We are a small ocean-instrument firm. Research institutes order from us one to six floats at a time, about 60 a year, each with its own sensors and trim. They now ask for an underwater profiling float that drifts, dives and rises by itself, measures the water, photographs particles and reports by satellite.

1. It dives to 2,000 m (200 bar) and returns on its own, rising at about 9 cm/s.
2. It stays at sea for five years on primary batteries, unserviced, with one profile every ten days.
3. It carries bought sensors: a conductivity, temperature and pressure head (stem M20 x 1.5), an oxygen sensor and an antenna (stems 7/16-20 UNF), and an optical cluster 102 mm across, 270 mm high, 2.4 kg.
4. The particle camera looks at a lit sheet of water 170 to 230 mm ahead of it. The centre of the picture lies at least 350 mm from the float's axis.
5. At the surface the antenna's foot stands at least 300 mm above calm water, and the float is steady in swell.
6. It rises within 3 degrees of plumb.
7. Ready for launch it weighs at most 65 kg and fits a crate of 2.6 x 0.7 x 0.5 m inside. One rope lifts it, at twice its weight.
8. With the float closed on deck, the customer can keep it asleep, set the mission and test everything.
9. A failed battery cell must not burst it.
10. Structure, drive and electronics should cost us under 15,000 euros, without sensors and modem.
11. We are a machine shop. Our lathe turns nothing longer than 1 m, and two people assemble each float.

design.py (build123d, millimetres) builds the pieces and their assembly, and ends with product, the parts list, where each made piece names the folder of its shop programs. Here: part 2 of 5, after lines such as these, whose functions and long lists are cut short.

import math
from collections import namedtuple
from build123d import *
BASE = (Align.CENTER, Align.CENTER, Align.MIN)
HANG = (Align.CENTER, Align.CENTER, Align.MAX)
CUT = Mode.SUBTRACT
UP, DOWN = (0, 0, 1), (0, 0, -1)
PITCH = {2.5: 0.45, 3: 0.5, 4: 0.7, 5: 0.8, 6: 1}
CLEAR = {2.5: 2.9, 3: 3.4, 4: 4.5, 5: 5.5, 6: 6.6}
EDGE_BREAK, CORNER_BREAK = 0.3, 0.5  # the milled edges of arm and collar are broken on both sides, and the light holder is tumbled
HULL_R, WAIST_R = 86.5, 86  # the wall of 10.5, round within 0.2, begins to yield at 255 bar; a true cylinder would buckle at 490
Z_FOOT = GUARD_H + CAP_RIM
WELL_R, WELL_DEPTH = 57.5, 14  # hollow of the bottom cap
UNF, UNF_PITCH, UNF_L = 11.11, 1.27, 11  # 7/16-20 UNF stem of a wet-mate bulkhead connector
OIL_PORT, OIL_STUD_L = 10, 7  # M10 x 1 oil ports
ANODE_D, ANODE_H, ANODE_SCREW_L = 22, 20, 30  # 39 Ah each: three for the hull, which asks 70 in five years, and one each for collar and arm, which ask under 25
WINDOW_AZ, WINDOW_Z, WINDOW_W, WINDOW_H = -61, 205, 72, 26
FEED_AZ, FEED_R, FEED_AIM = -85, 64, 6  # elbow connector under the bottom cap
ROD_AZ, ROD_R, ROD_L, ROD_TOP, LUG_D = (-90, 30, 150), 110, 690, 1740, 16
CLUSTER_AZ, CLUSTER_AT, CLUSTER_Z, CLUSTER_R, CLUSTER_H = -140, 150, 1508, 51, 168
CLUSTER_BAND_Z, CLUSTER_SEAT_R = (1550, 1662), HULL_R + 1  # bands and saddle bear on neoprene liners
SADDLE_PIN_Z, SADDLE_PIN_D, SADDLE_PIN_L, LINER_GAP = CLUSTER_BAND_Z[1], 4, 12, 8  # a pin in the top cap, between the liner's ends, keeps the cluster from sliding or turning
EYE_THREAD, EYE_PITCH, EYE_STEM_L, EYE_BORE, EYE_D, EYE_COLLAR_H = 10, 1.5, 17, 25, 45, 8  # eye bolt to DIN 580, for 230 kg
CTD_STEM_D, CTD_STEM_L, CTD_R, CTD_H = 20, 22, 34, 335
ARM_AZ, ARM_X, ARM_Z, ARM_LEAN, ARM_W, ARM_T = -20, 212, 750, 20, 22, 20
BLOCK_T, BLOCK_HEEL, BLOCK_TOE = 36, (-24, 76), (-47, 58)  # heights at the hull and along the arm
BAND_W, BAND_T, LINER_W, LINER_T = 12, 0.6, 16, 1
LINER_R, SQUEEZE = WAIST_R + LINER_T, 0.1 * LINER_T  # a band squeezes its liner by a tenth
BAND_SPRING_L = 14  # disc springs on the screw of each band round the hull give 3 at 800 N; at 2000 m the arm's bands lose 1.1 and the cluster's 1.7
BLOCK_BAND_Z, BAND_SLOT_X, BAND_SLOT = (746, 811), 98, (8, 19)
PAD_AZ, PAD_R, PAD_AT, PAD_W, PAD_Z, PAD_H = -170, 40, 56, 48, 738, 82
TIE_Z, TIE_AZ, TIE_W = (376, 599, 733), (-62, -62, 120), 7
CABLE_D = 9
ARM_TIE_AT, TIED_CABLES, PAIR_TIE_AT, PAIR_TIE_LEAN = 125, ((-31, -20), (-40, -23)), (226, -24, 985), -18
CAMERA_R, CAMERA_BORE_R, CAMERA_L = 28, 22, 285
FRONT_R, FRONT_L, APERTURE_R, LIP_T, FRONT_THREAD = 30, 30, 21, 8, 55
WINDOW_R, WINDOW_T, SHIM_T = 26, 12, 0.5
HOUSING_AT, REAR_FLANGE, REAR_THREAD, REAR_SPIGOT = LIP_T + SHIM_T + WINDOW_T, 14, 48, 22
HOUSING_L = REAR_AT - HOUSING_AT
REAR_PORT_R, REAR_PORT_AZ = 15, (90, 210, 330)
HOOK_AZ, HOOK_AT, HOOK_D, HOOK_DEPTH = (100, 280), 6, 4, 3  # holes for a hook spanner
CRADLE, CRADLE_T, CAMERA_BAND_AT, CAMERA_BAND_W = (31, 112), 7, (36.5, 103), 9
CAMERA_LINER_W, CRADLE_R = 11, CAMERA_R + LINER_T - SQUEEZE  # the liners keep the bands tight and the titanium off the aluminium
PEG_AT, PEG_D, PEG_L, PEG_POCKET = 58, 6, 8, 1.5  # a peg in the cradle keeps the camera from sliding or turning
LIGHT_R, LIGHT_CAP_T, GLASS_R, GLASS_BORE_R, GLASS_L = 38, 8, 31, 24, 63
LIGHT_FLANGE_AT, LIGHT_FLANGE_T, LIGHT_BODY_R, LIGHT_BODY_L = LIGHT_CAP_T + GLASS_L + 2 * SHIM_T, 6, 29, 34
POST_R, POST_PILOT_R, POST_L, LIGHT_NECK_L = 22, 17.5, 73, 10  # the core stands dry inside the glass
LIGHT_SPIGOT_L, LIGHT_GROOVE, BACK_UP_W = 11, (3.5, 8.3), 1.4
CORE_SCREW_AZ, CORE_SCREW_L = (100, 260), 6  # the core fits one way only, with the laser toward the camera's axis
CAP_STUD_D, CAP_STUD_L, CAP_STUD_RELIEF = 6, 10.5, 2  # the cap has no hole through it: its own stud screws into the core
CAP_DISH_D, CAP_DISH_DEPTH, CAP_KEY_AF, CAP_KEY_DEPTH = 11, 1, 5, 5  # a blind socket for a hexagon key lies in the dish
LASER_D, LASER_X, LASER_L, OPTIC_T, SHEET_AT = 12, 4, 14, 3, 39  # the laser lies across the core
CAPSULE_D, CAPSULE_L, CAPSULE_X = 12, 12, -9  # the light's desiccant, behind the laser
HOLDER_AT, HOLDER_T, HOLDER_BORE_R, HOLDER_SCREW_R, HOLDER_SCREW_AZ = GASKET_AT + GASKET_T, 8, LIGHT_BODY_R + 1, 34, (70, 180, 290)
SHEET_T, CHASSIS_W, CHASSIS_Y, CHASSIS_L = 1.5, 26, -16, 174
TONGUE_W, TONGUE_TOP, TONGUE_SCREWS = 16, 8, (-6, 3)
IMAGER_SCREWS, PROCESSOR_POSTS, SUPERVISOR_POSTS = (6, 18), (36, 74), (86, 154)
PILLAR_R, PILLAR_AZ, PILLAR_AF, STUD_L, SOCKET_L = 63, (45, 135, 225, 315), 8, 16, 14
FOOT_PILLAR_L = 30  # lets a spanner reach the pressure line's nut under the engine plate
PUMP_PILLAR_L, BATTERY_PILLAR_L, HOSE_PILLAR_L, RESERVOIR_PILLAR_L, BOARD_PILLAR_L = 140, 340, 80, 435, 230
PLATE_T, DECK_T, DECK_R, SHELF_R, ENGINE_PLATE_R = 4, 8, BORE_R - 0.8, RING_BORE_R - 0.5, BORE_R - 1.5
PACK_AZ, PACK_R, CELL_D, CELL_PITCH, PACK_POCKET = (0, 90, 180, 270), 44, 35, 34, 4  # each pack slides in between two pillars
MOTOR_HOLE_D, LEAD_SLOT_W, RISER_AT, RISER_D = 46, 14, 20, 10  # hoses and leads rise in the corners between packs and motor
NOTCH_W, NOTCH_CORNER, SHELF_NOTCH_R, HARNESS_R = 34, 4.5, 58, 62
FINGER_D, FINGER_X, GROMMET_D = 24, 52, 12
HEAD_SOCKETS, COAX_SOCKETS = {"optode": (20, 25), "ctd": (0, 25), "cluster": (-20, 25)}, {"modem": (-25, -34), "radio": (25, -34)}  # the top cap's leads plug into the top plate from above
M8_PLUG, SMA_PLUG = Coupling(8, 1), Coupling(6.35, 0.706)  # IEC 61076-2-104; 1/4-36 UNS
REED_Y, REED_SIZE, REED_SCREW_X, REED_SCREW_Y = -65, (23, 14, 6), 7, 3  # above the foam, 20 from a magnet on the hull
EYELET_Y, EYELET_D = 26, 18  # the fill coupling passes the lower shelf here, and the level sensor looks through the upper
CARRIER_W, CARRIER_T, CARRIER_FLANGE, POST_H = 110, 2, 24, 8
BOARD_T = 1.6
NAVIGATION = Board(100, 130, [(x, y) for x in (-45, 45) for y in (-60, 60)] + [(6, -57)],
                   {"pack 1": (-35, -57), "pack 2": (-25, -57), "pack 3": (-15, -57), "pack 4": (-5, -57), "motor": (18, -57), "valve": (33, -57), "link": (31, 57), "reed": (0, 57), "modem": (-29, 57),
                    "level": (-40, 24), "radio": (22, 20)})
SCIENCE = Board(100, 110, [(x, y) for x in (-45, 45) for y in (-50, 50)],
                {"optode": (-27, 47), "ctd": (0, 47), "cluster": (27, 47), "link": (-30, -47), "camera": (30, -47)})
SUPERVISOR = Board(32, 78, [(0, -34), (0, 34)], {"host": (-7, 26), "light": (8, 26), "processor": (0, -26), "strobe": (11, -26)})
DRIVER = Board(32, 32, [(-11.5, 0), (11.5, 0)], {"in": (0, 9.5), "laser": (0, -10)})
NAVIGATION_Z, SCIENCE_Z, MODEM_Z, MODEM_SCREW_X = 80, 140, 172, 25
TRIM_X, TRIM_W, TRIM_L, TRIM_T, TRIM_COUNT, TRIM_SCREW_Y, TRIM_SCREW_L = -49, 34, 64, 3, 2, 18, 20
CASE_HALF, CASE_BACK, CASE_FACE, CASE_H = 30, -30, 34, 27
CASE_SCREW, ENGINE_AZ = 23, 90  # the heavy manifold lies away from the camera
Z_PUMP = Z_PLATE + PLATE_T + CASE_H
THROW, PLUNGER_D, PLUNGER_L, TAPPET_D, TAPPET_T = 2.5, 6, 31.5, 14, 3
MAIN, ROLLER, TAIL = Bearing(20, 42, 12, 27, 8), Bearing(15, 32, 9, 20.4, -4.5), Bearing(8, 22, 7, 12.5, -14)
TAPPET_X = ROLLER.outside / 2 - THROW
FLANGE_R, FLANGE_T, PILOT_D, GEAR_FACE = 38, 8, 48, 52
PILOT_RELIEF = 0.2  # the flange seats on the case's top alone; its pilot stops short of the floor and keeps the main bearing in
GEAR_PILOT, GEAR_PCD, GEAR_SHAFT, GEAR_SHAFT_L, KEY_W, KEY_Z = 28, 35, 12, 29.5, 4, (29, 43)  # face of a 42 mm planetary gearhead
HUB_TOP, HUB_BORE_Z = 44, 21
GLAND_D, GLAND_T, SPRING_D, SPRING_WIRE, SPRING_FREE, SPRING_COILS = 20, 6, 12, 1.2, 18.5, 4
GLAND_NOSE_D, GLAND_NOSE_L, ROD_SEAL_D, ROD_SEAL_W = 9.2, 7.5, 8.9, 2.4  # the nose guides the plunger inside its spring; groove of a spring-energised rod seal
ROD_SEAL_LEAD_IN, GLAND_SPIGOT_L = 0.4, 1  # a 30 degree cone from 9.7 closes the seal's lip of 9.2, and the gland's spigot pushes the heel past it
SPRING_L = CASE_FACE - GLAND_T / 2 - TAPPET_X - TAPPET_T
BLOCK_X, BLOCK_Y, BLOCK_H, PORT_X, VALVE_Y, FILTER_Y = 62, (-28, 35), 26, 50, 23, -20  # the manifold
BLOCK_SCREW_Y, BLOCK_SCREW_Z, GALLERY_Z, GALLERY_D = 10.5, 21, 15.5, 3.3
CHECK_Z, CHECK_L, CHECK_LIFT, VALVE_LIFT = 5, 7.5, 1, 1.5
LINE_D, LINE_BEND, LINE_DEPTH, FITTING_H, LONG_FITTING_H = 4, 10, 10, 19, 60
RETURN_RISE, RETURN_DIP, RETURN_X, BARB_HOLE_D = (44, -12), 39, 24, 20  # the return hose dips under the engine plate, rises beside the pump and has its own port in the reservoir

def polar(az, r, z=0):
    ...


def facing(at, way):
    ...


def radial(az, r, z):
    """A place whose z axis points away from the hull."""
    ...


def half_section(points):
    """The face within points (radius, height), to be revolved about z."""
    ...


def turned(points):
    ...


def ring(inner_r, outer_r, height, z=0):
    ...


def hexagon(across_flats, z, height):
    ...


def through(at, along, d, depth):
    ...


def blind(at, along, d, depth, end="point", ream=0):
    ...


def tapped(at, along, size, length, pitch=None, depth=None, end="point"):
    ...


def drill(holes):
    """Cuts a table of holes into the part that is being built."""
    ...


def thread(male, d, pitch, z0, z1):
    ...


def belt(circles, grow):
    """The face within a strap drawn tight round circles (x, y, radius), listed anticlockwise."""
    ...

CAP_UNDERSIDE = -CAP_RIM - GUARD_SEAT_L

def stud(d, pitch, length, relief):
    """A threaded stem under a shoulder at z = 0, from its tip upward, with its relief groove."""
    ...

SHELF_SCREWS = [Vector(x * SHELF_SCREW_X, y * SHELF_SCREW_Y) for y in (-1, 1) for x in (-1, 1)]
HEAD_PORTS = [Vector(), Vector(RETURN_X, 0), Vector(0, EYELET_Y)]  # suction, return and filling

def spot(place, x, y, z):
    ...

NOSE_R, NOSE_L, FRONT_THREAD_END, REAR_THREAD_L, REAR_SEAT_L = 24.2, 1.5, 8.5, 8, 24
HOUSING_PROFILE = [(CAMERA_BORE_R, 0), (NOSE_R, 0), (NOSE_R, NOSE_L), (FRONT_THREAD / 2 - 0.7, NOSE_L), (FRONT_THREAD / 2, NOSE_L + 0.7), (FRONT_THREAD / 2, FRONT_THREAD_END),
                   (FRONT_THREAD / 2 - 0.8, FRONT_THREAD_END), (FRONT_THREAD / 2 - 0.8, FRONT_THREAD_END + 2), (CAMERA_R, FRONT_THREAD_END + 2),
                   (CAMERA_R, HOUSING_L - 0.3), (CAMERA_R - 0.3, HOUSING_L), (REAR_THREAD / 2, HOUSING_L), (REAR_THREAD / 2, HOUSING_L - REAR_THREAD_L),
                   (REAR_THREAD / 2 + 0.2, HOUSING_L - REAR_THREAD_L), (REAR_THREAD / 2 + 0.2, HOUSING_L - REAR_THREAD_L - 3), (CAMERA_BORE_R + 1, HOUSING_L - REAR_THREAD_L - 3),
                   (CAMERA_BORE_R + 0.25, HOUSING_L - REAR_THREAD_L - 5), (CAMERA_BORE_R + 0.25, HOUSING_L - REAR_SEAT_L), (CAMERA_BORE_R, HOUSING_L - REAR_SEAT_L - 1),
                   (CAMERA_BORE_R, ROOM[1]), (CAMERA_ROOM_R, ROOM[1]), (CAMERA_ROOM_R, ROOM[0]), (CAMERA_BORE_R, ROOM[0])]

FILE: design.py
HOUSING_THREADS = [thread(True, FRONT_THREAD, 1, NOSE_L, FRONT_THREAD_END), thread(False, REAR_THREAD, 1, HOUSING_L, HOUSING_L - REAR_THREAD_L)]
HOUSING_POCKET = blind((-CAMERA_R, 0, PEG_AT - HOUSING_AT), (1, 0, 0), PEG_D + 0.2, PEG_POCKET, "flat")


def make_camera_housing():
    with BuildPart() as housing:
        revolve(half_section(HOUSING_PROFILE), Axis.Z)
        drill([HOUSING_POCKET])
    return housing.part


LENS_L, LENS_NOSE_R, LENS_RING_R, LENS_RING = 46, 15, 16, (-23, -10)  # the lens, from its mount
SLEEVE_R, SLEEVE_GRIP_R, SLEEVE_STEP, SLEEVE_TOP = CAMERA_BORE_R - 0.08, LENS_NOSE_R - 0.045, -31, LENS_RING[1] - 2
LENS_SLEEVE_PROFILE = [(SLEEVE_GRIP_R, -LENS_L), (SLEEVE_R - 2.5, -LENS_L), (SLEEVE_R, 3 - LENS_L), (SLEEVE_R, SLEEVE_TOP), (LENS_RING_R + 0.5, SLEEVE_TOP),
                       (LENS_RING_R, SLEEVE_TOP - 0.5), (LENS_RING_R, SLEEVE_STEP), (SLEEVE_GRIP_R, SLEEVE_STEP - 1)]


def make_lens_sleeve():
    """Pressed on the lens, it centres the optics in the housing's front bore"""
    return turned(LENS_SLEEVE_PROFILE)


FRONT_RELIEF = (19.5, 22.5)
FRONT_PROFILE = [(APERTURE_R + 1.5, 0), (FRONT_R - 1.5, 0), (FRONT_R, 1.5), (FRONT_R, FRONT_L - 0.5), (FRONT_R - 0.5, FRONT_L), (FRONT_THREAD / 2, FRONT_L), (FRONT_THREAD / 2, FRONT_RELIEF[1]),
                 (FRONT_THREAD / 2 + 0.2, FRONT_RELIEF[1]), (FRONT_THREAD / 2 + 0.2, FRONT_RELIEF[0]), (WINDOW_R + 0.2, FRONT_RELIEF[0]), (WINDOW_R + 0.2, LIP_T), (APERTURE_R, LIP_T), (APERTURE_R, 1.5)]
FRONT_THREADS = [thread(False, FRONT_THREAD, 1, FRONT_L, FRONT_RELIEF[1])]


def make_front_ring():
    return turned(FRONT_PROFILE)


REAR_PLUG_R, REAR_GROOVE, REAR_GROOVE_R = CAMERA_BORE_R + 0.2, (-18.5, -15.7), CAMERA_BORE_R - 1.35
REAR_PROFILE = [(0, -REAR_SPIGOT), (REAR_PLUG_R - 0.5, -REAR_SPIGOT), (REAR_PLUG_R, 1.5 - REAR_SPIGOT), (REAR_PLUG_R, REAR_GROOVE[0]), (REAR_GROOVE_R, REAR_GROOVE[0]),
                (REAR_GROOVE_R, REAR_GROOVE[1]), (REAR_PLUG_R, REAR_GROOVE[1]), (REAR_PLUG_R, -REAR_THREAD_L), *stud(REAR_THREAD, 1, REAR_THREAD_L, 2),
                (CAMERA_R - 0.3, 0), (CAMERA_R, 0.3), (CAMERA_R, REAR_FLANGE - 1), (CAMERA_R - 1, REAR_FLANGE), (0, REAR_FLANGE)]
REAR_THREADS = [thread(True, REAR_THREAD, 1, -REAR_THREAD_L, -2)]
REAR_PORTS = [polar(az, REAR_PORT_R, REAR_FLANGE) for az in REAR_PORT_AZ]
REAR_OUTER = [*[tapped(at, DOWN, UNF, UNF_L + 2, pitch=UNF_PITCH) for at in REAR_PORTS], *[through(at, DOWN, 6, REAR_FLANGE + REAR_SPIGOT) for at in REAR_PORTS]]
REAR_INNER = [tapped((0, y, -REAR_SPIGOT), UP, 3, 6) for y in TONGUE_SCREWS]
HOOK_HOLES = [blind(polar(az, CAMERA_R, HOOK_AT), -polar(az, 1), HOOK_D, HOOK_DEPTH) for az in HOOK_AZ]


def make_rear_cap():
    with BuildPart() as cap:
        revolve(half_section(REAR_PROFILE), Axis.Z)
        drill(REAR_OUTER + REAR_INNER + HOOK_HOLES)
    return cap.part


CHASSIS_TAPER = (CHASSIS_L - 16, CHASSIS_L - 10)
CHASSIS_WEB_HOLES = [*[(z, CLEAR[3]) for z in IMAGER_SCREWS], *[(z, 4.2) for z in PROCESSOR_POSTS + SUPERVISOR_POSTS]]


def make_chassis():
    """A strip along z with a tongue bent up at the rear; its underside lies at y = 0."""
    top = TONGUE_TOP - CHASSIS_Y
    with BuildPart() as chassis:
        with BuildSketch(Plane.YZ) as side:
            Polygon((0, 0), (SHEET_T, 0), (SHEET_T, CHASSIS_L - SHEET_T), (top, CHASSIS_L - SHEET_T), (top, CHASSIS_L), (0, CHASSIS_L), align=None)
            fillet([v for v in side.vertices() if v.X < 1 and v.Y > 1], 2 * SHEET_T)
            fillet([v for v in side.vertices() if abs(v.X - SHEET_T) < 0.01 and v.Y > 1], SHEET_T)
        extrude(amount=CHASSIS_W / 2, both=True)
        with BuildSketch(Plane.XZ):
            half = [(CHASSIS_W / 2, 0), (CHASSIS_W / 2, CHASSIS_TAPER[0]), (TONGUE_W / 2, CHASSIS_TAPER[1]), (TONGUE_W / 2, CHASSIS_L)]
            Polygon(*half, *[(-x, z) for x, z in half[::-1]], align=None)
        extrude(amount=-top, mode=Mode.INTERSECT)
        drill([through((0, 0, z), (0, 1, 0), d, SHEET_T) for z, d in CHASSIS_WEB_HOLES])
        drill([through((0, y - CHASSIS_Y, CHASSIS_L), DOWN, CLEAR[3], SHEET_T) for y in TONGUE_SCREWS])
    return chassis.part


LIGHT_SPIGOT_R, LIGHT_GROOVE_R = GLASS_BORE_R - 0.04, GLASS_BORE_R - 2


def glass_spigot(shoulder, sense):
    steps = [(LIGHT_SPIGOT_R, 0), (LIGHT_SPIGOT_R, LIGHT_GROOVE[0]), (LIGHT_GROOVE_R, LIGHT_GROOVE[0]), (LIGHT_GROOVE_R, LIGHT_GROOVE[1]), (LIGHT_SPIGOT_R, LIGHT_GROOVE[1]),
             (LIGHT_SPIGOT_R, LIGHT_SPIGOT_L - 1), (LIGHT_SPIGOT_R - 0.5, LIGHT_SPIGOT_L)]
    return [(r, shoulder + sense * depth) for r, depth in steps]


CAP_INSIDE = LIGHT_CAP_T + LIGHT_SPIGOT_L
LIGHT_CAP_PROFILE = [(0, 0), (LIGHT_R - 1, 0), (LIGHT_R, 1), (LIGHT_R, LIGHT_CAP_T - 0.5), (LIGHT_R - 0.5, LIGHT_CAP_T), *glass_spigot(LIGHT_CAP_T, 1),
                     *[(r, CAP_INSIDE - z) for r, z in stud(CAP_STUD_D, PITCH[CAP_STUD_D], CAP_STUD_L, CAP_STUD_RELIEF)[::-1]], (0, CAP_INSIDE + CAP_STUD_L)]
LIGHT_CAP_THREAD = thread(True, CAP_STUD_D, PITCH[CAP_STUD_D], CAP_INSIDE + CAP_STUD_L, CAP_INSIDE + CAP_STUD_RELIEF)
LIGHT_CAP_HOLES = [blind((0, 0, 0), UP, CAP_DISH_D, CAP_DISH_DEPTH, "flat"), blind((0, 0, 0), UP, CAP_KEY_AF + 0.1, CAP_KEY_DEPTH + 1.5)]


def make_light_cap():
    with BuildPart() as cap:
        revolve(half_section(LIGHT_CAP_PROFILE), Axis.Z)
        drill(LIGHT_CAP_HOLES)
        add(hexagon(CAP_KEY_AF + 0.05, 0, CAP_KEY_DEPTH), mode=CUT)
    return cap.part


# The core stays 0.5 clear of cap and base, and its pockets have play, so that the sea's load passes through the glass alone.
# The cap is only turned home by hand, on thread lock: its radial O-ring seals without any preload.
NECK_FOOT = -LIGHT_SPIGOT_L - LIGHT_NECK_L
POST_FOOT, POST_SHOULDER = CAP_INSIDE + 0.5, LIGHT_FLANGE_AT + NECK_FOOT - 0.5
CORE_SCREW_AT, CORE_SCREW_TIP_R, CORE_PILOT_R = NECK_FOOT + LIGHT_NECK_L / 2, POST_R - 0.1 - CORE_SCREW_L, POST_PILOT_R - 0.03
CORE_PROFILE = [(0, POST_FOOT), (POST_R - 0.5, POST_FOOT), (POST_R, POST_FOOT + 0.5), (POST_R, POST_SHOULDER), (CORE_PILOT_R, POST_SHOULDER), (CORE_PILOT_R, POST_L - 1), (CORE_PILOT_R - 1, POST_L), (0, POST_L)]
CORE_LEAD_WAY = blind((0, 0, POST_L), DOWN, 6, POST_L - SHEET_AT + 1, "flat")
CORE_TAP = tapped((0, 0, POST_FOOT), UP, CAP_STUD_D, CAP_STUD_L + 1)
CAPSULE_SEAT = blind((-POST_R, 0, SHEET_AT), (1, 0, 0), CAPSULE_D + 0.1, POST_R + CAPSULE_X, "flat")
CORE_POSTS = [tapped((x, y, POST_L), DOWN, 2.5, 6) for x, y in DRIVER.holes]
CORE_POCKETS = [blind(polar(az, CORE_PILOT_R, LIGHT_FLANGE_AT + CORE_SCREW_AT), -polar(az, 1), 4.5, CORE_PILOT_R - CORE_SCREW_TIP_R, "flat") for az in CORE_SCREW_AZ]
CORE_CROSS = [blind((POST_R, 0, SHEET_AT), (-1, 0, 0), LASER_D + 0.1, POST_R - LASER_X, "flat"), through((LASER_X, 0, SHEET_AT + 1), (-1, 0, 0), 4, LASER_X)]


def make_light_core():
    with BuildPart() as core:
        revolve(half_section(CORE_PROFILE), Axis.Z)
        drill([CORE_LEAD_WAY, CORE_TAP, CAPSULE_SEAT] + CORE_POSTS + CORE_POCKETS + CORE_CROSS)
    return core.part


BASE_FLOOR = 20
BASE_PROFILE = [(0, BASE_FLOOR), (POST_PILOT_R, BASE_FLOOR), (POST_PILOT_R, NECK_FOOT + 0.5), (POST_PILOT_R + 0.5, NECK_FOOT), (POST_R, NECK_FOOT), (POST_R, -LIGHT_SPIGOT_L),
                *glass_spigot(0, -1)[::-1], (LIGHT_R - 0.5, 0), (LIGHT_R, 0.5), (LIGHT_R, LIGHT_FLANGE_T - 0.5),
                (LIGHT_R - 0.5, LIGHT_FLANGE_T), (LIGHT_BODY_R, LIGHT_FLANGE_T), (LIGHT_BODY_R, LIGHT_BODY_L - 1.5), (LIGHT_BODY_R - 1.5, LIGHT_BODY_L), (0, LIGHT_BODY_L)]
BASE_HOLES = [tapped((0, 0, LIGHT_BODY_L), DOWN, UNF, LIGHT_BODY_L - BASE_FLOOR, pitch=UNF_PITCH, end="through"),
              *[tapped(polar(az, HOLDER_SCREW_R, 0), UP, 3, LIGHT_FLANGE_T, end="through") for az in HOLDER_SCREW_AZ],
              *[tapped(polar(az, POST_R, CORE_SCREW_AT), -polar(az, 1), 4, POST_R - POST_PILOT_R + 0.5, end="through") for az in CORE_SCREW_AZ]]


def make_light_base():
    with BuildPart() as base:
        revolve(half_section(BASE_PROFILE), Axis.Z)
        drill(BASE_HOLES)
    return base.part


# ---- Frame
PILLAR_HOLES = [polar(az, PILLAR_R) for az in PILLAR_AZ]
PILLAR_RELIEF = 2
PILLAR_STUD = [(0, -STUD_L), *stud(5, PITCH[5], STUD_L, PILLAR_RELIEF), (0, 0)]
PILLAR_THREAD = thread(True, 5, PITCH[5], -STUD_L, -PILLAR_RELIEF)


def pillar_socket(length):
    return tapped((0, 0, length), DOWN, 5, SOCKET_L)


def pillar(length):
    with BuildPart() as piece:
        with BuildSketch():
            RegularPolygon(PILLAR_AF / 2, 6, major_radius=False)
        extrude(amount=length)
        revolve(half_section(PILLAR_STUD), Axis.Z)
        drill([pillar_socket(length)])
    return piece.part


def make_foot_pillar():
    return pillar(FOOT_PILLAR_L)


def make_pump_pillar():
    return pillar(PUMP_PILLAR_L)


def make_hose_pillar():
    return pillar(HOSE_PILLAR_L)


def make_battery_pillar():
    return pillar(BATTERY_PILLAR_L)


def make_reservoir_pillar():
    return pillar(RESERVOIR_PILLAR_L)


def make_board_pillar():
    return pillar(BOARD_PILLAR_L)


def frame_disc(radius):
    with BuildSketch() as disc:
        Circle(radius)
        with Locations(PILLAR_HOLES):
            Circle(CLEAR[5] / 2, mode=CUT)
    return disc.sketch


CASE_SCREWS = [Vector(x * CASE_SCREW, y * CASE_SCREW) for x in (-1, 1) for y in (-1, 1)]
TRIM_SCREWS = [Vector(TRIM_X, side * TRIM_SCREW_Y) for side in (-1, 1)]
RETURN_FOOT = spot(Rot(0, 0, ENGINE_AZ), PORT_X, VALVE_Y, 0)


def make_engine_plate():
    with BuildPart() as plate:
        extrude(frame_disc(ENGINE_PLATE_R), PLATE_T)
        with BuildSketch():
            with Locations(CASE_SCREWS + TRIM_SCREWS):
                Circle(CLEAR[5] / 2)
            with Locations(Rot(0, 0, ENGINE_AZ) * Pos(ENGINE_PLATE_R, 0)):  # the pressure line passes here
                SlotCenterToCenter(2 * (ENGINE_PLATE_R - BLOCK_X), 3 * LINE_D)
            with Locations(Rot(0, 0, FEED_AZ) * Pos(FEED_R + 5, 0)):
                SlotCenterToCenter(10, GROMMET_D)
            with Locations(RETURN_FOOT):
                Circle(BARB_HOLE_D / 2)
            with Locations(RETURN_RISE):
                Circle(RISER_D / 2)
        extrude(amount=PLATE_T, mode=CUT)
    return plate.part


def make_trim_weight():
    with BuildPart() as weight:
        with BuildSketch():
            RectangleRounded(TRIM_W, TRIM_L, 8)
            with Locations([(0, at.Y) for at in TRIM_SCREWS]):
                Circle(CLEAR[5] / 2, mode=CUT)
        extrude(amount=TRIM_T)
    return weight.part


DECK_HOLES = [through(at + (0, 0, DECK_T), DOWN, CLEAR[5], DECK_T) for at in PILLAR_HOLES]


def pack_channels():
    """Open to the rim, and round at the inner end like the cells."""
    wide, inner = CELL_PITCH + CELL_D + 0.6, PACK_R - CELL_D / 2
    with BuildSketch() as channels:
        with PolarLocations(inner + DECK_R / 2, len(PACK_AZ)):
            RectangleRounded(DECK_R, wide, CELL_D / 2)
    return channels.sketch


def make_battery_deck():
    with BuildPart() as deck:
        extrude(frame_disc(DECK_R), DECK_T)
        with BuildSketch():
            Circle(MOTOR_HOLE_D / 2)
            for az in PILLAR_AZ[:2]:
                SlotCenterToCenter(2 * math.hypot(RISER_AT, RISER_AT), RISER_D, rotation=az)
            with PolarLocations(DECK_R, len(PACK_AZ)):
                SlotCenterToCenter(2 * (DECK_R - PACK_R), LEAD_SLOT_W)
        extrude(amount=DECK_T, mode=CUT)
        extrude(Pos(0, 0, DECK_T) * pack_channels(), -PACK_POCKET, mode=CUT)
    return deck.part


def make_shelf():
    with BuildPart() as shelf:
        extrude(frame_disc(SHELF_R), PLATE_T)
        with BuildSketch():
            Circle(10)
            with Locations(SHELF_SCREWS):
                Circle(CLEAR[4] / 2)
            with Locations(HEAD_PORTS[1:]):
                Circle(EYELET_D / 2)
            with PolarLocations(SHELF_NOTCH_R + NOTCH_W / 2, 2, start_angle=90):
                RectangleRounded(NOTCH_W, NOTCH_W, NOTCH_CORNER)
        extrude(amount=PLATE_T, mode=CUT)
    return shelf.part


REED_TAPS = [tapped((side * REED_SCREW_X, REED_Y + REED_SCREW_Y, 0), UP, 3, PLATE_T, end="through") for side in (-1, 1)]
SOCKET_TAPS = [tapped((x, y, 0), UP, kind.d, PLATE_T, pitch=kind.pitch, end="through") for sockets, kind in ((HEAD_SOCKETS, M8_PLUG), (COAX_SOCKETS, SMA_PLUG)) for x, y in sockets.values()]


def make_top_plate():
    with BuildPart() as plate:
        extrude(frame_disc(DECK_R), PLATE_T)
        with BuildSketch():
            with Locations([(side * FINGER_X, 0) for side in (-1, 1)]):
                Circle(FINGER_D / 2)
            with Locations(SHELF_SCREWS[:2]):
                Circle(CLEAR[4] / 2)
        extrude(amount=PLATE_T, mode=CUT)
        drill(REED_TAPS + SOCKET_TAPS)
    return plate.part


NAVIGATION_ON_CARRIER = Pos(0, CARRIER_T / 2 - POST_H, NAVIGATION_Z) * Rot(90, 0, 0)
SCIENCE_ON_CARRIER = Pos(0, POST_H - CARRIER_T / 2, SCIENCE_Z) * Rot(0, 0, 180) * Rot(90, 0, 0)
CARRIER_WEB_HOLES = [*[(spot(place, x, y, 0), 4.2) for place, board in ((NAVIGATION_ON_CARRIER, NAVIGATION), (SCIENCE_ON_CARRIER, SCIENCE)) for x, y in board.holes],
                     *[(Vector(side * MODEM_SCREW_X, 0, MODEM_Z), CLEAR[3]) for side in (-1, 1)]]
CLINCH_HOLE = 5.4


def make_board_carrier():
    """A channel: the web stands in the xz plane, and both flanges point to -y."""
    back, tip, top = CARRIER_T / 2, CARRIER_T / 2 - CARRIER_FLANGE, BOARD_PILLAR_L
    with BuildPart() as carrier:
        with BuildSketch(Plane.YZ) as side:
            Polygon((tip, 0), (back, 0), (back, top), (tip, top), (tip, top - CARRIER_T), (-back, top - CARRIER_T), (-back, CARRIER_T), (tip, CARRIER_T), align=None)
            fillet([v for v in side.vertices() if v.X > 0], 2 * CARRIER_T)
            fillet([v for v in side.vertices() if abs(v.X + back) < 0.01], CARRIER_T)
        extrude(amount=CARRIER_W / 2, both=True)
        drill([through((at.X, back, at.Z), (0, -1, 0), d, CARRIER_T) for at, d in CARRIER_WEB_HOLES])
        drill([through(at, UP, CLINCH_HOLE, top) for at in SHELF_SCREWS[:2]])
    return carrier.part


def bare_board(board, hole_d, corner):
    with BuildPart() as piece:
        with BuildSketch():
            RectangleRounded(board.w, board.h, corner)
            with Locations(board.holes):
                Circle(hole_d / 2, mode=CUT)
        extrude(amount=BOARD_T)
    return piece.part


BOARD_CORNER, BOARD_HOLE, DRIVER_HOLE, DRIVER_WAY = 3, 3.2, 2.7, 4


def make_navigation_board():
    return bare_board(NAVIGATION, BOARD_HOLE, BOARD_CORNER)


def make_science_board():
    return bare_board(SCIENCE, BOARD_HOLE, BOARD_CORNER)


def make_supervisor_board():
    return bare_board(SUPERVISOR, BOARD_HOLE, BOARD_CORNER)


def make_driver_board():
    with BuildPart() as piece:
        with BuildSketch():
            Circle(DRIVER.w / 2)
            Circle(DRIVER_WAY / 2, mode=CUT)
            with Locations(DRIVER.holes):
                Circle(DRIVER_HOLE / 2, mode=CUT)
        extrude(amount=BOARD_T)
    return piece.part


# ---- Buoyancy engine
BLOCK_SCREWS = [(y * BLOCK_SCREW_Y, z * BLOCK_SCREW_Z) for y in (-1, 1) for z in (-1, 1)]
MAIN_TOP = MAIN.z + MAIN.width
CASE_BORES = [(PILOT_D, MAIN_TOP), (MAIN.outside - 0.008, MAIN.z), (39, TAIL.z + TAIL.width), (TAIL.outside - 0.008, TAIL.z - 0.5)]  # diameter and floor, from the top
CASE_TOP_HOLES = [through((0, 0, CASE_H), DOWN, 16, 2 * CASE_H), *[tapped(at + (0, 0, CASE_H), DOWN, 5, 10) for at in CASE_SCREWS]]
CASE_FOOT_HOLES = [tapped(at - (0, 0, CASE_H), UP, 5, 10) for at in CASE_SCREWS]
GLAND_SEAT = blind((CASE_FACE, 0, 0), (-1, 0, 0), GLAND_D + 0.05, GLAND_T / 2, "flat")
TAPPET_WAY_END = TAPPET_X - 1  # the tappet's way runs on through the crank room's floor, past the end of the stroke
CASE_FACE_HOLES = [through((CASE_FACE, 0, 0), (-1, 0, 0), TAPPET_D + 0.5, CASE_FACE - TAPPET_WAY_END), *[tapped((CASE_FACE, y, z), (-1, 0, 0), 4, 8.2, depth=9.6) for y, z in BLOCK_SCREWS]]
LEAD_IN = 0.5


def make_pump_case():
    with BuildPart() as case:
        with BuildSketch():
            with Locations(((CASE_BACK + CASE_FACE) / 2, 0)):
                RectangleRounded(CASE_FACE - CASE_BACK, 2 * CASE_HALF, 3)
        extrude(amount=CASE_H, both=True)
        top = CASE_H
        for d, floor in CASE_BORES:
            with Locations((0, 0, top)):
                Cylinder(d / 2, top - floor, align=HANG, mode=CUT)
                Cone(d / 2, d / 2 + LEAD_IN, LEAD_IN, align=HANG, mode=CUT)
            top = floor
        drill(CASE_TOP_HOLES + CASE_FOOT_HOLES + [GLAND_SEAT] + CASE_FACE_HOLES)
    return case.part


FLANGE_TOP, PILOT_END = CASE_H + FLANGE_T, MAIN_TOP + PILOT_RELIEF

FLANGE_PROFILE = [(11, MAIN_TOP + 1), (19, MAIN_TOP + 1), (19, PILOT_END), (PILOT_D / 2 - 0.55, PILOT_END), (PILOT_D / 2 - 0.05, PILOT_END + 0.5), (PILOT_D / 2 - 0.05, CASE_H),
                  (FLANGE_R - 0.5, CASE_H), (FLANGE_R, CASE_H + 0.5), (FLANGE_R, FLANGE_TOP - 0.5), (FLANGE_R - 0.5, FLANGE_TOP), (PILOT_D / 2, FLANGE_TOP),
                  (PILOT_D / 2, GEAR_FACE - 0.5), (PILOT_D / 2 - 0.5, GEAR_FACE), (GEAR_PILOT / 2 + 0.35, GEAR_FACE), (GEAR_PILOT / 2 + 0.03, GEAR_FACE - 0.4),
                  (GEAR_PILOT / 2 + 0.03, GEAR_FACE - 2.5), (11, GEAR_FACE - 2.5)]
GEAR_SCREWS = [polar(az, GEAR_PCD / 2) for az in (0, 90, 180, 270)]
GEAR_SCREW_Z = GEAR_FACE - 8
FLANGE_HOLES = [*[blind(at + (0, 0, PILOT_END), UP, 8, GEAR_SCREW_Z - PILOT_END, "flat") for at in GEAR_SCREWS],
                *[through(at + (0, 0, PILOT_END), UP, CLEAR[4], GEAR_FACE - PILOT_END) for at in GEAR_SCREWS], *[through(at + (0, 0, CASE_H), UP, CLEAR[5], FLANGE_T) for at in CASE_SCREWS]]


def make_motor_flange():
    with BuildPart() as flange:
        revolve(half_section(FLANGE_PROFILE), Axis.Z)
        drill(FLANGE_HOLES)
    return flange.part


SEAT_FIT = 0.004  # k5 on the radius
CRANK_LIMITS = (0.001, 0.013)  # over the roller's bore, within k5 to m5: the fit alone keeps the roller on
ROLLER_TOP, CRANK_TOP, CRANK_FOOT = ROLLER.z + ROLLER.width, 6, ROLLER.z - 1
TAIL_TOP, CHIP_GROOVE = TAIL.z + TAIL.width, (KEY_Z[0] - 5, KEY_Z[0] - 1)
KEYWAY_TO = GEAR_SHAFT / 2 + 1.8
TAIL_PROFILE = [(0, TAIL.z), (TAIL.bore / 2 - 0.4, TAIL.z), (TAIL.bore / 2 + SEAT_FIT, TAIL.z + 0.7), (TAIL.bore / 2 + SEAT_FIT, TAIL_TOP), (4.8, TAIL_TOP), (4.8, CRANK_FOOT), (0, CRANK_FOOT)]
CRANK_PROFILE = [(0, CRANK_FOOT), (ROLLER.bore / 2 - 0.1, CRANK_FOOT), (ROLLER.bore / 2 + SEAT_FIT, CRANK_FOOT + 0.5), (ROLLER.bore / 2 + SEAT_FIT, ROLLER_TOP), (9, ROLLER_TOP), (9, CRANK_TOP), (0, CRANK_TOP)]
HUB_PROFILE = [(0, CRANK_TOP), (12, CRANK_TOP), (12, MAIN.z), (MAIN.bore / 2 + SEAT_FIT, MAIN.z), (MAIN.bore / 2 + SEAT_FIT, MAIN_TOP), (MAIN.bore / 2 - 0.15, MAIN_TOP + 1),
               (MAIN.bore / 2 - 0.15, HUB_TOP - 0.5), (MAIN.bore / 2 - 0.65, HUB_TOP), (GEAR_SHAFT / 2 + 0.5, HUB_TOP), (GEAR_SHAFT / 2 + 0.015, HUB_TOP - 0.5),
               (GEAR_SHAFT / 2 + 0.015, CHIP_GROOVE[1]), (KEYWAY_TO + 0.3, CHIP_GROOVE[1]), (KEYWAY_TO + 0.3, CHIP_GROOVE[0]), (GEAR_SHAFT / 2 + 0.015, CHIP_GROOVE[0]),
               (GEAR_SHAFT / 2 + 0.015, HUB_BORE_Z), (0, HUB_BORE_Z)]


def make_eccentric_shaft():
    with BuildPart() as shaft:
        revolve(half_section(HUB_PROFILE), Axis.Z)
        with Locations((-THROW, 0, 0)):
            add(turned(CRANK_PROFILE))
        revolve(half_section(TAIL_PROFILE), Axis.Z)
        with Locations((0, 0, HUB_TOP)):  # keyway to DIN 6885
            Box(KEYWAY_TO, KEY_W, HUB_TOP - CHIP_GROOVE[1], align=(Align.MIN, Align.CENTER, Align.MAX), mode=CUT)
    return shaft.part


PLUNGER_R = PLUNGER_D / 2 - 0.015
PLUNGER_PROFILE = [(0, 0), (TAPPET_D / 2 - 0.5, 0), (TAPPET_D / 2, 0.5), (TAPPET_D / 2, TAPPET_T), (PLUNGER_R + 1, TAPPET_T), (PLUNGER_R, TAPPET_T + 1),
                   (PLUNGER_R, PLUNGER_L - 1), (PLUNGER_R - 0.4, PLUNGER_L), (0, PLUNGER_L)]


def make_plunger():
    return turned(PLUNGER_PROFILE)


GLAND_GROOVE, GLAND_GROOVE_D = (2, 4), 8.6  # an O-ring behind the rod seal, squeezed 12%
GLAND_SPIGOT_R, GLAND_TOP = ROD_SEAL_D / 2 - 0.03, GLAND_T + GLAND_SPIGOT_L
GLAND_PROFILE = [(PLUNGER_D / 2 + 0.3, -GLAND_NOSE_L), (GLAND_NOSE_D / 2 - 0.4, -GLAND_NOSE_L), (GLAND_NOSE_D / 2, 0.4 - GLAND_NOSE_L), (GLAND_NOSE_D / 2, 0),
                 (GLAND_D / 2 - 0.4, 0), (GLAND_D / 2, 0.4), (GLAND_D / 2, GLAND_T - 0.4), (GLAND_D / 2 - 0.4, GLAND_T), (GLAND_SPIGOT_R, GLAND_T), (GLAND_SPIGOT_R, GLAND_TOP), (PLUNGER_D / 2, GLAND_TOP),
                 (PLUNGER_D / 2, GLAND_GROOVE[1]), (GLAND_GROOVE_D / 2, GLAND_GROOVE[1]), (GLAND_GROOVE_D / 2, GLAND_GROOVE[0]), (PLUNGER_D / 2, GLAND_GROOVE[0]), (PLUNGER_D / 2, 0.3 - GLAND_NOSE_L)]


def make_gland():
    return turned(GLAND_PROFILE)


def make_plunger_spring():
    return ring(SPRING_D / 2 - SPRING_WIRE, SPRING_D / 2, SPRING_L)


def pump_port(side):
    """From the manifold's top or underside: the M10 x 1 port, and under it the M8 x 1 seat of a check valve."""
    at, inward, step = Vector(PORT_X, 0, side * BLOCK_H), (0, 0, -side), GALLERY_Z - 2.5
    return [tapped(at, inward, OIL_PORT, OIL_STUD_L + 1.5, pitch=1, depth=BLOCK_H - step, end="flat"),
            tapped((PORT_X, 0, side * step), inward, 8, step - CHECK_Z - 1.5, pitch=1, depth=step - CHECK_Z, end="flat")]


# Oil rises through the pump, so that gas leaves with it: the lower gallery joins filter and inlet, and the upper one outlet, pressure line and the return valve's side ports.
# The valve's nose empties by a port of its own into the reservoir, so that all oil passes the filter before it reaches the pump again.
VALVE_AT, FILTER_AT, VALVE_NOSE_Z, PLUG_D, PLUG_L = Vector(PORT_X, VALVE_Y, BLOCK_H), Vector(PORT_X, FILTER_Y, BLOCK_H), 4, 4, 4
VALVE_NOSE_D, VALVE_STEP_Z, VALVE_LEAD_IN = 8, GALLERY_Z - 2.5, 0.6
SEAL_MOUTH_X = CASE_FACE + GLAND_T / 2
PLUNGER_SEAL_X = SEAL_MOUTH_X + GLAND_SPIGOT_L
MANIFOLD_TOP = [*pump_port(1), through((PORT_X, 0, CHECK_Z), DOWN, 3, 2 * CHECK_Z),
                tapped(FILTER_AT, DOWN, OIL_PORT, OIL_STUD_L + 1.5, pitch=1), blind(FILTER_AT, DOWN, 4, BLOCK_H + GALLERY_Z + 1),
                tapped(VALVE_AT, DOWN, 12, OIL_STUD_L + 1.5, pitch=1, depth=BLOCK_H - VALVE_STEP_Z, end="flat"),
                blind(VALVE_AT, DOWN, VALVE_NOSE_D, BLOCK_H - VALVE_NOSE_Z + 2, ream=BLOCK_H - VALVE_NOSE_Z + 1), blind((PORT_X, VALVE_Y, VALVE_NOSE_Z), DOWN, GALLERY_D, VALVE_NOSE_Z + GALLERY_Z + 1)]
RETURN_PORT = tapped((PORT_X, VALVE_Y, -BLOCK_H), UP, OIL_PORT, OIL_STUD_L + 1.5, pitch=1)
MANIFOLD_UNDER = [*pump_port(-1), RETURN_PORT]
MANIFOLD_SEATS = [blind((CASE_FACE, 0, 0), (1, 0, 0), GLAND_D + 0.05, GLAND_T / 2, "flat"), blind((SEAL_MOUTH_X, 0, 0), (1, 0, 0), ROD_SEAL_D, GLAND_SPIGOT_L + ROD_SEAL_W, "flat")]
MANIFOLD_FACE = [blind((CASE_FACE, 0, 0), (1, 0, 0), PLUNGER_D, PORT_X - CASE_FACE + 0.7, "flat", PORT_X - CASE_FACE + 0.2),
                 *[through((CASE_FACE, y, z), (1, 0, 0), CLEAR[4], BLOCK_X - CASE_FACE) for y, z in BLOCK_SCREWS]]
VALVE_GALLERY = [tapped((PORT_X, BLOCK_Y[1], GALLERY_Z), (0, -1, 0), PLUG_D, PLUG_L + 1.5, depth=BLOCK_Y[1] - 3)]
FILTER_GALLERY = [tapped((PORT_X, BLOCK_Y[0], -GALLERY_Z), (0, 1, 0), PLUG_D, PLUG_L + 1, depth=-BLOCK_Y[0] - 3)]
GALLERIES = VALVE_GALLERY + FILTER_GALLERY
LEAD_IN_SLOPE = math.tan(math.radians(30))
LeadIn = namedtuple("LeadIn", "at along d size")
VALVE_CONE, ROD_SEAL_CONE = LeadIn((PORT_X, VALVE_Y, VALVE_STEP_Z), DOWN, VALVE_NOSE_D, VALVE_LEAD_IN), LeadIn((SEAL_MOUTH_X, 0, 0), (1, 0, 0), ROD_SEAL_D, ROD_SEAL_LEAD_IN)


def make_manifold():
    with BuildPart() as block:
        with Locations((CASE_FACE, BLOCK_Y[0], -BLOCK_H)):
            Box(BLOCK_X - CASE_FACE, BLOCK_Y[1] - BLOCK_Y[0], 2 * BLOCK_H, align=Align.MIN)
        drill(MANIFOLD_TOP + MANIFOLD_UNDER + MANIFOLD_SEATS + MANIFOLD_FACE + GALLERIES)
        for cone in (VALVE_CONE, ROD_SEAL_CONE):  # they lead in the seal on the valve's nose and the rod seal
            with Locations(facing(cone.at, cone.along)):
                Cone(cone.d / 2 + cone.size, cone.d / 2, cone.size / LEAD_IN_SLOPE, align=BASE, mode=CUT)
    return block.part


Z_WELL = Z_FOOT - WELL_DEPTH
LINE_X, LINE_OVER, LINE_UNDER = PORT_X + 2 * LINE_BEND, BLOCK_H + FITTING_H + 2 + LINE_BEND, Z_WELL - Z_PUMP + LONG_FITTING_H + 2 + LINE_BEND
LINE_CORNERS = [(PORT_X, 0, BLOCK_H + FITTING_H - LINE_DEPTH), (PORT_X, 0, LINE_OVER), (LINE_X, 0, LINE_OVER), (LINE_X, 0, LINE_UNDER), (0, 0, LINE_UNDER),
                (0, 0, Z_WELL - Z_PUMP + LONG_FITTING_H - LINE_DEPTH)]


def tubing(points, bend_r, outside, bore):
    """A tube through corner points, bent at each."""
    start, following = (Vector(point) for point in points[:2])
    with BuildPart() as tube:
        with BuildLine() as path:
            FilletPolyline(*points, radius=bend_r)
        with BuildSketch(Plane(start, z_dir=following - start)):
            Circle(outside / 2)
            Circle(bore / 2, mode=CUT)
        sweep(path=path.line)
    return tube.part


def make_pressure_line():
    """Up out of the outlet, over in a half turn, down past the engine plate and in to the bottom cap's middle."""
    start, over, _, *rest = (Vector(corner) for corner in LINE_CORNERS)
    with BuildPart() as line:
        with BuildLine() as path:
            rise = Line(start, over - (0, 0, LINE_BEND))
            turn = ThreePointArc(rise @ 1, over + (LINE_BEND, 0, 0), rise @ 1 + (2 * LINE_BEND, 0, 0))
            FilletPolyline(turn @ 1, *rest, radius=LINE_BEND)
        with BuildSketch(Plane(start, z_dir=UP)):
            Circle(LINE_D / 2)
            Circle(LINE_D / 2 - 1, mode=CUT)
        sweep(path=path.line)
    return line.part


# ---- Bought: standard parts
def make_cap_screw(d, length):
    head, key = {2.5: (4.5, 2), 3: (5.5, 2.5), 4: (7, 3), 5: (8.5, 4), 6: (10, 5)}[d]
    with BuildPart() as screw:
        revolve(half_section([(0, -length), (0.38 * d, -length), (d / 2, 0.12 * d - length), (d / 2, 0), (head / 2, 0), (head / 2, 0.9 * d), (head / 2 - d / 10, d), (0, d)]), Axis.Z)
        add(hexagon(key, 0.45 * d, d), mode=CUT)
    return screw.part


def make_button_screw(d, length):
    head, key = {3: (5.7, 2), 4: (7.6, 2.5), 5: (9.5, 3), 6: (10.5, 4)}[d]
    high = 0.55 * d
    with BuildPart() as screw:
        revolve(half_section([(0, -length), (0.38 * d, -length), (d / 2, 0.12 * d - length), (d / 2, 0), (head / 2, 0), (head / 2, 0.15 * high), (0.45 * head, 0.4 * high),
                              (0.35 * head, 0.75 * high), (0.6 * key + 0.1, high), (0, high)]), Axis.Z)
        add(hexagon(key, 0.4 * high, high), mode=CUT)
    return screw.part


def make_set_screw(d, length):
    with BuildPart() as screw:
        revolve(half_section([(0, -length), (0.4 * d, -length), (d / 2, 0.1 * d - length), (d / 2, 0), (0, 0)]), Axis.Z)
        add(hexagon(d / 2, -0.78 * d, d), mode=CUT)
    return screw.part


def make_lock_nut(d):
    flats, body, high = {5: (8, 4.7, 6.2), 6: (10, NUT_H, 7)}[d]
    with BuildPart() as nut:
        add(hexagon(flats, 0, body))
        revolve(half_section([(d / 2, body), (0.47 * flats, body), (0.4 * flats, high), (d / 2, high)]), Axis.Z)
        Cylinder(d / 2, high, align=BASE, mode=CUT)
    return nut.part


def make_nut():
    with BuildPart() as nut:
        add(hexagon(10, 0, NUT_H))
        Cylinder(3, NUT_H, align=BASE, mode=CUT)
    return nut.part


NUT_H, WASHER_T = 5.2, 3


def make_o_ring(bore, cord):
    with BuildPart() as seal:
        Torus((bore + cord) / 2, cord / 2)
    return seal.part


def make_threaded_rod():
    return turned([(0, -ROD_L), (2.4, -ROD_L), (3, 0.6 - ROD_L), (3, -0.6), (2.4, 0), (0, 0)])


def make_dowel(d, length):
    r = d / 2
    return turned([(0, 0), (r - 0.3, 0), (r, 0.4), (r, length - 0.4), (r - 0.3, length), (0, length)])


def make_anode():
    return turned([(CLEAR[5] / 2, 0), (ANODE_D / 2, 0), (ANODE_D / 2, ANODE_H - 3), (ANODE_D / 2 - 3, ANODE_H), (CLEAR[5] / 2, ANODE_H)])


def make_eye_bolt():
    """Its ring lies in the yz plane."""
    with BuildPart() as eye:
        revolve(half_section([(0, -EYE_STEM_L), (EYE_THREAD / 2 - 1, -EYE_STEM_L), (EYE_THREAD / 2, 1 - EYE_STEM_L), (EYE_THREAD / 2, 0), (EYE_BORE / 2, 0), (EYE_BORE / 2, 3),
                              (EYE_BORE / 2 - 3, EYE_COLLAR_H), (0, EYE_COLLAR_H)]), Axis.Z)
        with Locations(Pos(0, 0, EYE_D / 2 + 0.5) * Rot(0, 90, 0)):
            Torus((EYE_D + EYE_BORE) / 4, (EYE_D - EYE_BORE) / 4)
    return eye.part


def make_bush(b):
    """Its flange lies on z = 0, and its sleeve points down."""
    return turned([(b.bore / 2, -b.length), (b.d / 2, -b.length), (b.d / 2, 0), (b.flange_d / 2, 0), (b.flange_d / 2, b.flange_t), (b.bore / 2, b.flange_t)])


def make_glass_tube():
    lead = [(GLASS_BORE_R + 0.5, 0), (GLASS_BORE_R, 1.5)]
    return turned([*lead[::-1], (GLASS_R, 0), (GLASS_R, GLASS_L), *[(r, GLASS_L - z) for r, z in lead]])


def make_clinch_nut():
    return turned([(2, -0.9), (CLINCH_HOLE / 2, -0.9), (CLINCH_HOLE / 2, 0), (3.95, 0), (3.95, 2), (2, 2)])


def make_inner_ring(b):
    return ring(b.bore / 2, b.ring / 2, b.width)


def make_outer_ring(b):
    return ring(b.ring / 2 + 0.3, b.outside / 2, b.width)


# ---- Bought: straps
def worm_clamp(circles, width, housing, spring=0):
    """A stainless band round circles, with its worm in a sheet housing at a place whose z axis points off the band; spring is the length of a stack of disc springs."""
    length, worm_r = 1.5 * width, 0.26 * width
    with BuildPart() as clamp:
        extrude(belt(circles, BAND_T), width / 2, both=True)
        with Locations(housing):
            Box(width + 1, length, 0.22 * width, align=BASE)
            with Locations(Pos(0, 0, 0.45 * width) * Rot(90, 0, 0)):
                add(ring(worm_r + 0.3, worm_r + 0.3 + BAND_T, length, -length / 2))
                Cylinder(worm_r, length)
                add(hexagon(0.62 * width, -0.45 * width - length / 2, 0.45 * width))
                if spring:
                    add(turned([(0, length / 2), *[(worm_r + 0.5 + k % 2, length / 2 + k) for k in range(spring + 1)], (0, length / 2 + spring)]))
        extrude(belt(circles, 0), width, both=True, mode=CUT)
    return clamp.part


def make_saddle_band():
    hull, pad = (0, 0, LINER_R - SQUEEZE), polar(PAD_AZ - ARM_AZ, PAD_AT)
    corners = [(BAND_SLOT_X - 1, side * BLOCK_T / 2, 1) for side in (-1, 1)]
    return worm_clamp([*corners, hull, (pad.X, pad.Y, PAD_R), hull], BAND_W, radial(-42, LINER_R - 0.7, 0), BAND_SPRING_L)


def make_cluster_band():
    tight = CLUSTER_SEAT_R - SQUEEZE
    lean = math.degrees(math.acos((tight - CLUSTER_R) / CLUSTER_AT))
    return worm_clamp([(0, 0, tight), (CLUSTER_AT, 0, CLUSTER_R)], BAND_W, radial(lean, tight, 0) * Pos(0, -88, 0), BAND_SPRING_L)


def make_cluster_liner():
    with BuildPart() as liner:
        add(ring(HULL_R, CLUSTER_SEAT_R, LINER_W, -LINER_W / 2))
        with Locations((HULL_R, 0, 0)):
            Box(LINER_GAP, LINER_GAP, LINER_W, mode=CUT)
    return liner.part


def make_camera_band():
    corners = [(EDGE_BREAK - CAMERA_R - CRADLE_T, side * (ARM_T / 2 - EDGE_BREAK), EDGE_BREAK) for side in (1, -1)]  # drawn tight over the cradle's broken edges
    return worm_clamp([(0, 0, CRADLE_R), *corners], CAMERA_BAND_W, radial(-75, CRADLE_R - 1, 0))


def make_ear_clamp(r, width):
    """A stepless band, closed by pinching its ear."""
    with BuildPart() as clamp:
        Cylinder(r + 0.6, width)
        with Locations((r, 0, 0)):
            Box(min(r, 7), min(r, 8), width)
        Cylinder(r, width, mode=CUT)
    return clamp.part


def make_hull_tie():
    with BuildPart() as tie:
        Cylinder(LINER_R, TIE_W)
        with Locations(radial(0, WAIST_R - 1, 0)):
            Box(TIE_W + 4, 24, 6, align=BASE)
        Cylinder(WAIST_R, 2 * TIE_W, mode=CUT)
    return tie.part


def make_cable_tie():
    with BuildPart() as tie:
        Cylinder(CABLE_D / 2 + 1, 3)
        with Locations((CABLE_D / 2 + 2, 0, 0)):
            Box(4, 5, 4)
        with Locations((-CABLE_D / 2 - 0.5, 0, 0)):  # drawn flat against the hull tie
            Box(1, CABLE_D, TIE_W)
        Cylinder(CABLE_D / 2, 4, mode=CUT)
    return tie.part


def loop_tie(circles):
    """A small tie drawn round circles, with its head on the first."""
    x, y, r = circles[0]
    with BuildPart() as tie:
        extrude(belt(circles, 1), 1.5, both=True)
        with Locations((x, y - r - 2, 0)):
            Box(5, 4, 4)
        extrude(belt(circles, 0), 3, both=True, mode=CUT)
    return tie.part


def make_arm_tie():
    corners = [(x * (ARM_W / 2 - 0.1), y * (ARM_T / 2 - 0.1), 0.15) for x, y in ((1, -1), (1, 1), (-1, 1))]
    near, far = ((x, y, CABLE_D / 2) for x, y in TIED_CABLES)
    return loop_tie([far, near, *corners])


def make_pair_tie():
    return loop_tie([(side * CABLE_D / 2, 0, CABLE_D / 2 - 0.5) for side in (-1, 1)])


def make_pack_strap():
    cells = [(Rot(0, 0, az) * Pos(PACK_R, side * CELL_PITCH / 2)).position for az in PACK_AZ for side in (-1, 1)]
    circles = [(at.X, at.Y, r) for k, pillar_at in enumerate(PILLAR_HOLES) for at, r in ((cells[2 * k], CELL_D / 2), (cells[2 * k + 1], CELL_D / 2), (pillar_at, 0.58 * PILLAR_AF))]
    with BuildPart() as strap:
        extrude(belt(circles, 1), TIE_W / 2, both=True)
        with Locations(radial(0, PACK_R + CELL_D / 2, 0)):
            Box(TIE_W + 4, 12, 6, align=BASE)
        extrude(belt(circles, 0), TIE_W, both=True, mode=CUT)
    return strap.part


LIP = 1


def edge_lining(w, h, corner):
    """Fills an opening in a plate, with a lip on each face."""
    with BuildPart() as lining:
        for z, thick, grow in ((-LIP, LIP, LIP), (0, PLATE_T, 0), (PLATE_T, LIP, LIP)):
            with BuildSketch(Plane.XY.offset(z)):
                RectangleRounded(w + 2 * grow, h + 2 * grow, corner + grow)
            extrude(amount=thick)
    return lining.part


def make_edge_saddle():
    with BuildPart() as saddle:
        with Locations((SHELF_NOTCH_R + NOTCH_W / 2, 0)):
            add(edge_lining(NOTCH_W, NOTCH_W, NOTCH_CORNER))
        Cylinder(SHELF_R, 4 * PLATE_T, mode=Mode.INTERSECT)
        with BuildSketch():
            with Locations((HARNESS_R, 0)):
                SlotOverall(NOTCH_W - 3, 6, rotation=90)
        extrude(amount=2 * PLATE_T, both=True, mode=CUT)
    return saddle.part


def make_grommet():
    r, lip = GROMMET_D / 2, 2
    return turned([(3, -lip), (r + lip, -lip), (r + lip, 0), (r, 0), (r, PLATE_T), (r + lip, PLATE_T), (r + lip, PLATE_T + lip), (3, PLATE_T + lip)])


# ---- Bought: wet-mate connectors; the seat is at z = 0
SLEEVE_THREAD, SLEEVE_AT, SLEEVE_L, NOSE_AT, PLUG_END = 16, 6, 38, 14, 50
MATING_END = [(SLEEVE_THREAD / 2, 5), (SLEEVE_THREAD / 2, NOSE_AT), (6, NOSE_AT), (6, 24), (0, 24)]


def make_bulkhead():
    with BuildPart() as connector:
        revolve(half_section([(0, -UNF_L), (UNF / 2, -UNF_L), (UNF / 2, 5), *MATING_END]), Axis.Z)
        add(hexagon(17, 0, SLEEVE_AT))
    return connector.part


ELBOW_FACE = Pos(5, 0, WINDOW_Z - Z_FOOT - CAP_UNDERSIDE) * Rot(0, 90, 0)


def make_elbow_bulkhead():
    with BuildPart() as connector:
        revolve(half_section([(0, UNF_L), (0, -28), (6, -28), (9, -25), (9, 0), (UNF / 2, 0), (UNF / 2, UNF_L)]), Axis.Z)
        with Locations(ELBOW_FACE):
            add(turned([(0, -5), (8.5, -5), (8.5, SLEEVE_AT), (SLEEVE_THREAD / 2, SLEEVE_AT), *MATING_END[1:]]))
    return connector.part


def make_plug():
    return turned([(6, NOSE_AT), (7.8, NOSE_AT), (7.8, SLEEVE_AT + SLEEVE_L - 3), (6, SLEEVE_AT + SLEEVE_L - 3), (6, PLUG_END - 4), (CABLE_D / 2, PLUG_END), (0, PLUG_END), (0, 24), (6, 24)])


def make_sleeve():
    top = SLEEVE_AT + SLEEVE_L
    with BuildPart() as sleeve:
        revolve(half_section([(SLEEVE_THREAD / 2, SLEEVE_AT), (10.5, SLEEVE_AT), (11.5, SLEEVE_AT + 1), (11.5, top - 2), (9.5, top), (6.1, top), (6.1, top - 3), (SLEEVE_THREAD / 2, top - 3)]), Axis.Z)
        with Locations((0, 0, top)):
            with PolarLocations(12.5, 6):
                Cylinder(2.5, 12, align=HANG, mode=CUT)
    return sleeve.part


MARKER_END = PLUG_END + 14


def make_marker():
    """A heat-shrunk sleeve over the plug's tail."""
    r = CABLE_D / 2
    return turned([(6, PLUG_END - 4), (6.6, PLUG_END - 4), (r + 1, PLUG_END + 1), (r + 1, MARKER_END), (r, MARKER_END), (r, PLUG_END)])


def make_relief_valve():
    with BuildPart() as valve:
        revolve(half_section([(0, -UNF_L), (UNF / 2, -UNF_L), (UNF / 2, 0), (8, 0), (8, 15), (7, 16), (0, 16)]), Axis.Z)
        add(hexagon(17, 0, 6))
    return valve.part


# ---- Bought: dry connectors on the top plate; its face is at z = 0
PANEL_FLANGE, PANEL_NOSE, PANEL_TAIL, ANGLE_PLUG_H, ANGLE_PLUG_L = 3, 10, 8, 18, 16


def make_panel_socket(kind):
    with BuildPart() as socket:
        revolve(half_section([(0, -PANEL_TAIL), (kind.d / 2, -PANEL_TAIL), (kind.d / 2, PANEL_NOSE), (0, PANEL_NOSE)]), Axis.Z)
        add(hexagon(math.ceil(kind.d) + 2, 0, PANEL_FLANGE))
    return socket.part


def make_angle_plug(kind):
    """Its lead leaves along y."""
    r = kind.d / 2
    with BuildPart() as plug:
        revolve(half_section([(r, PANEL_FLANGE), (r + 1.2, PANEL_FLANGE), (r + 1.2, PANEL_NOSE + 3), (r, PANEL_NOSE + 3), (r, ANGLE_PLUG_H + r), (0, ANGLE_PLUG_H + r),
                              (0, PANEL_NOSE + 2), (r, PANEL_NOSE + 2)]), Axis.Z)
        with Locations(facing((0, 0, ANGLE_PLUG_H), (0, 1, 0))):
            Cylinder(r - 0.5, ANGLE_PLUG_L, align=BASE)
    return plug.part


# ---- Bought: sensors and optics
CELL_AT, CELL_L, INTAKE_AZ = 175, 120, 118  # the intake faces open water, square to both masts


def make_ctd():
    with BuildPart() as ctd:
        revolve(half_section([(0, -CTD_STEM_L), (CTD_STEM_D / 2, -CTD_STEM_L), (CTD_STEM_D / 2, 0), (CTD_R - 6, 0), (CTD_R - 6, 45), (CTD_R, 55), (CTD_R, 160), (CTD_R - 3, 162), (CTD_R - 3, 168),
                              (CTD_R, 170), (CTD_R, CTD_H - 35), (CTD_R - 8, CTD_H - 25), (12, CTD_H - 25), (12, CTD_H - 2), (10, CTD_H), (0, CTD_H)]), Axis.Z)
        add(ring(0, CTD_R - 3, CELL_L, CELL_AT), mode=CUT)  # the guard stands round the conductivity cell
        with BuildSketch(Plane.XZ, Plane.YZ):
            with Locations([(0, CELL_AT + CELL_L / 2 + k * 35) for k in (-1, 0, 1)]):
                SlotOverall(26, 16, rotation=90)
        extrude(amount=CTD_R + 1, both=True, mode=CUT)
        with Locations((0, 0, CELL_AT)):
            Cylinder(9, CELL_L, align=BASE)
        with Locations(Pos(0, 0, CTD_H - 12) * Rot(0, 0, INTAKE_AZ) * Rot(0, 90, 0)):  # intake duct
            Cylinder(6, CTD_R + 2, align=BASE)
    return ctd.part


def stemmed(points):
    """A body on a 7/16-20 UNF stem, which has a face seal and a pressure-proof feed-through; its seat is at z = 0."""
    return turned([(0, -UNF_L), (UNF / 2, -UNF_L), (UNF / 2, 0), *points])


OPTODE_NECK_H, ANTENNA_BASE_H = 25, 45
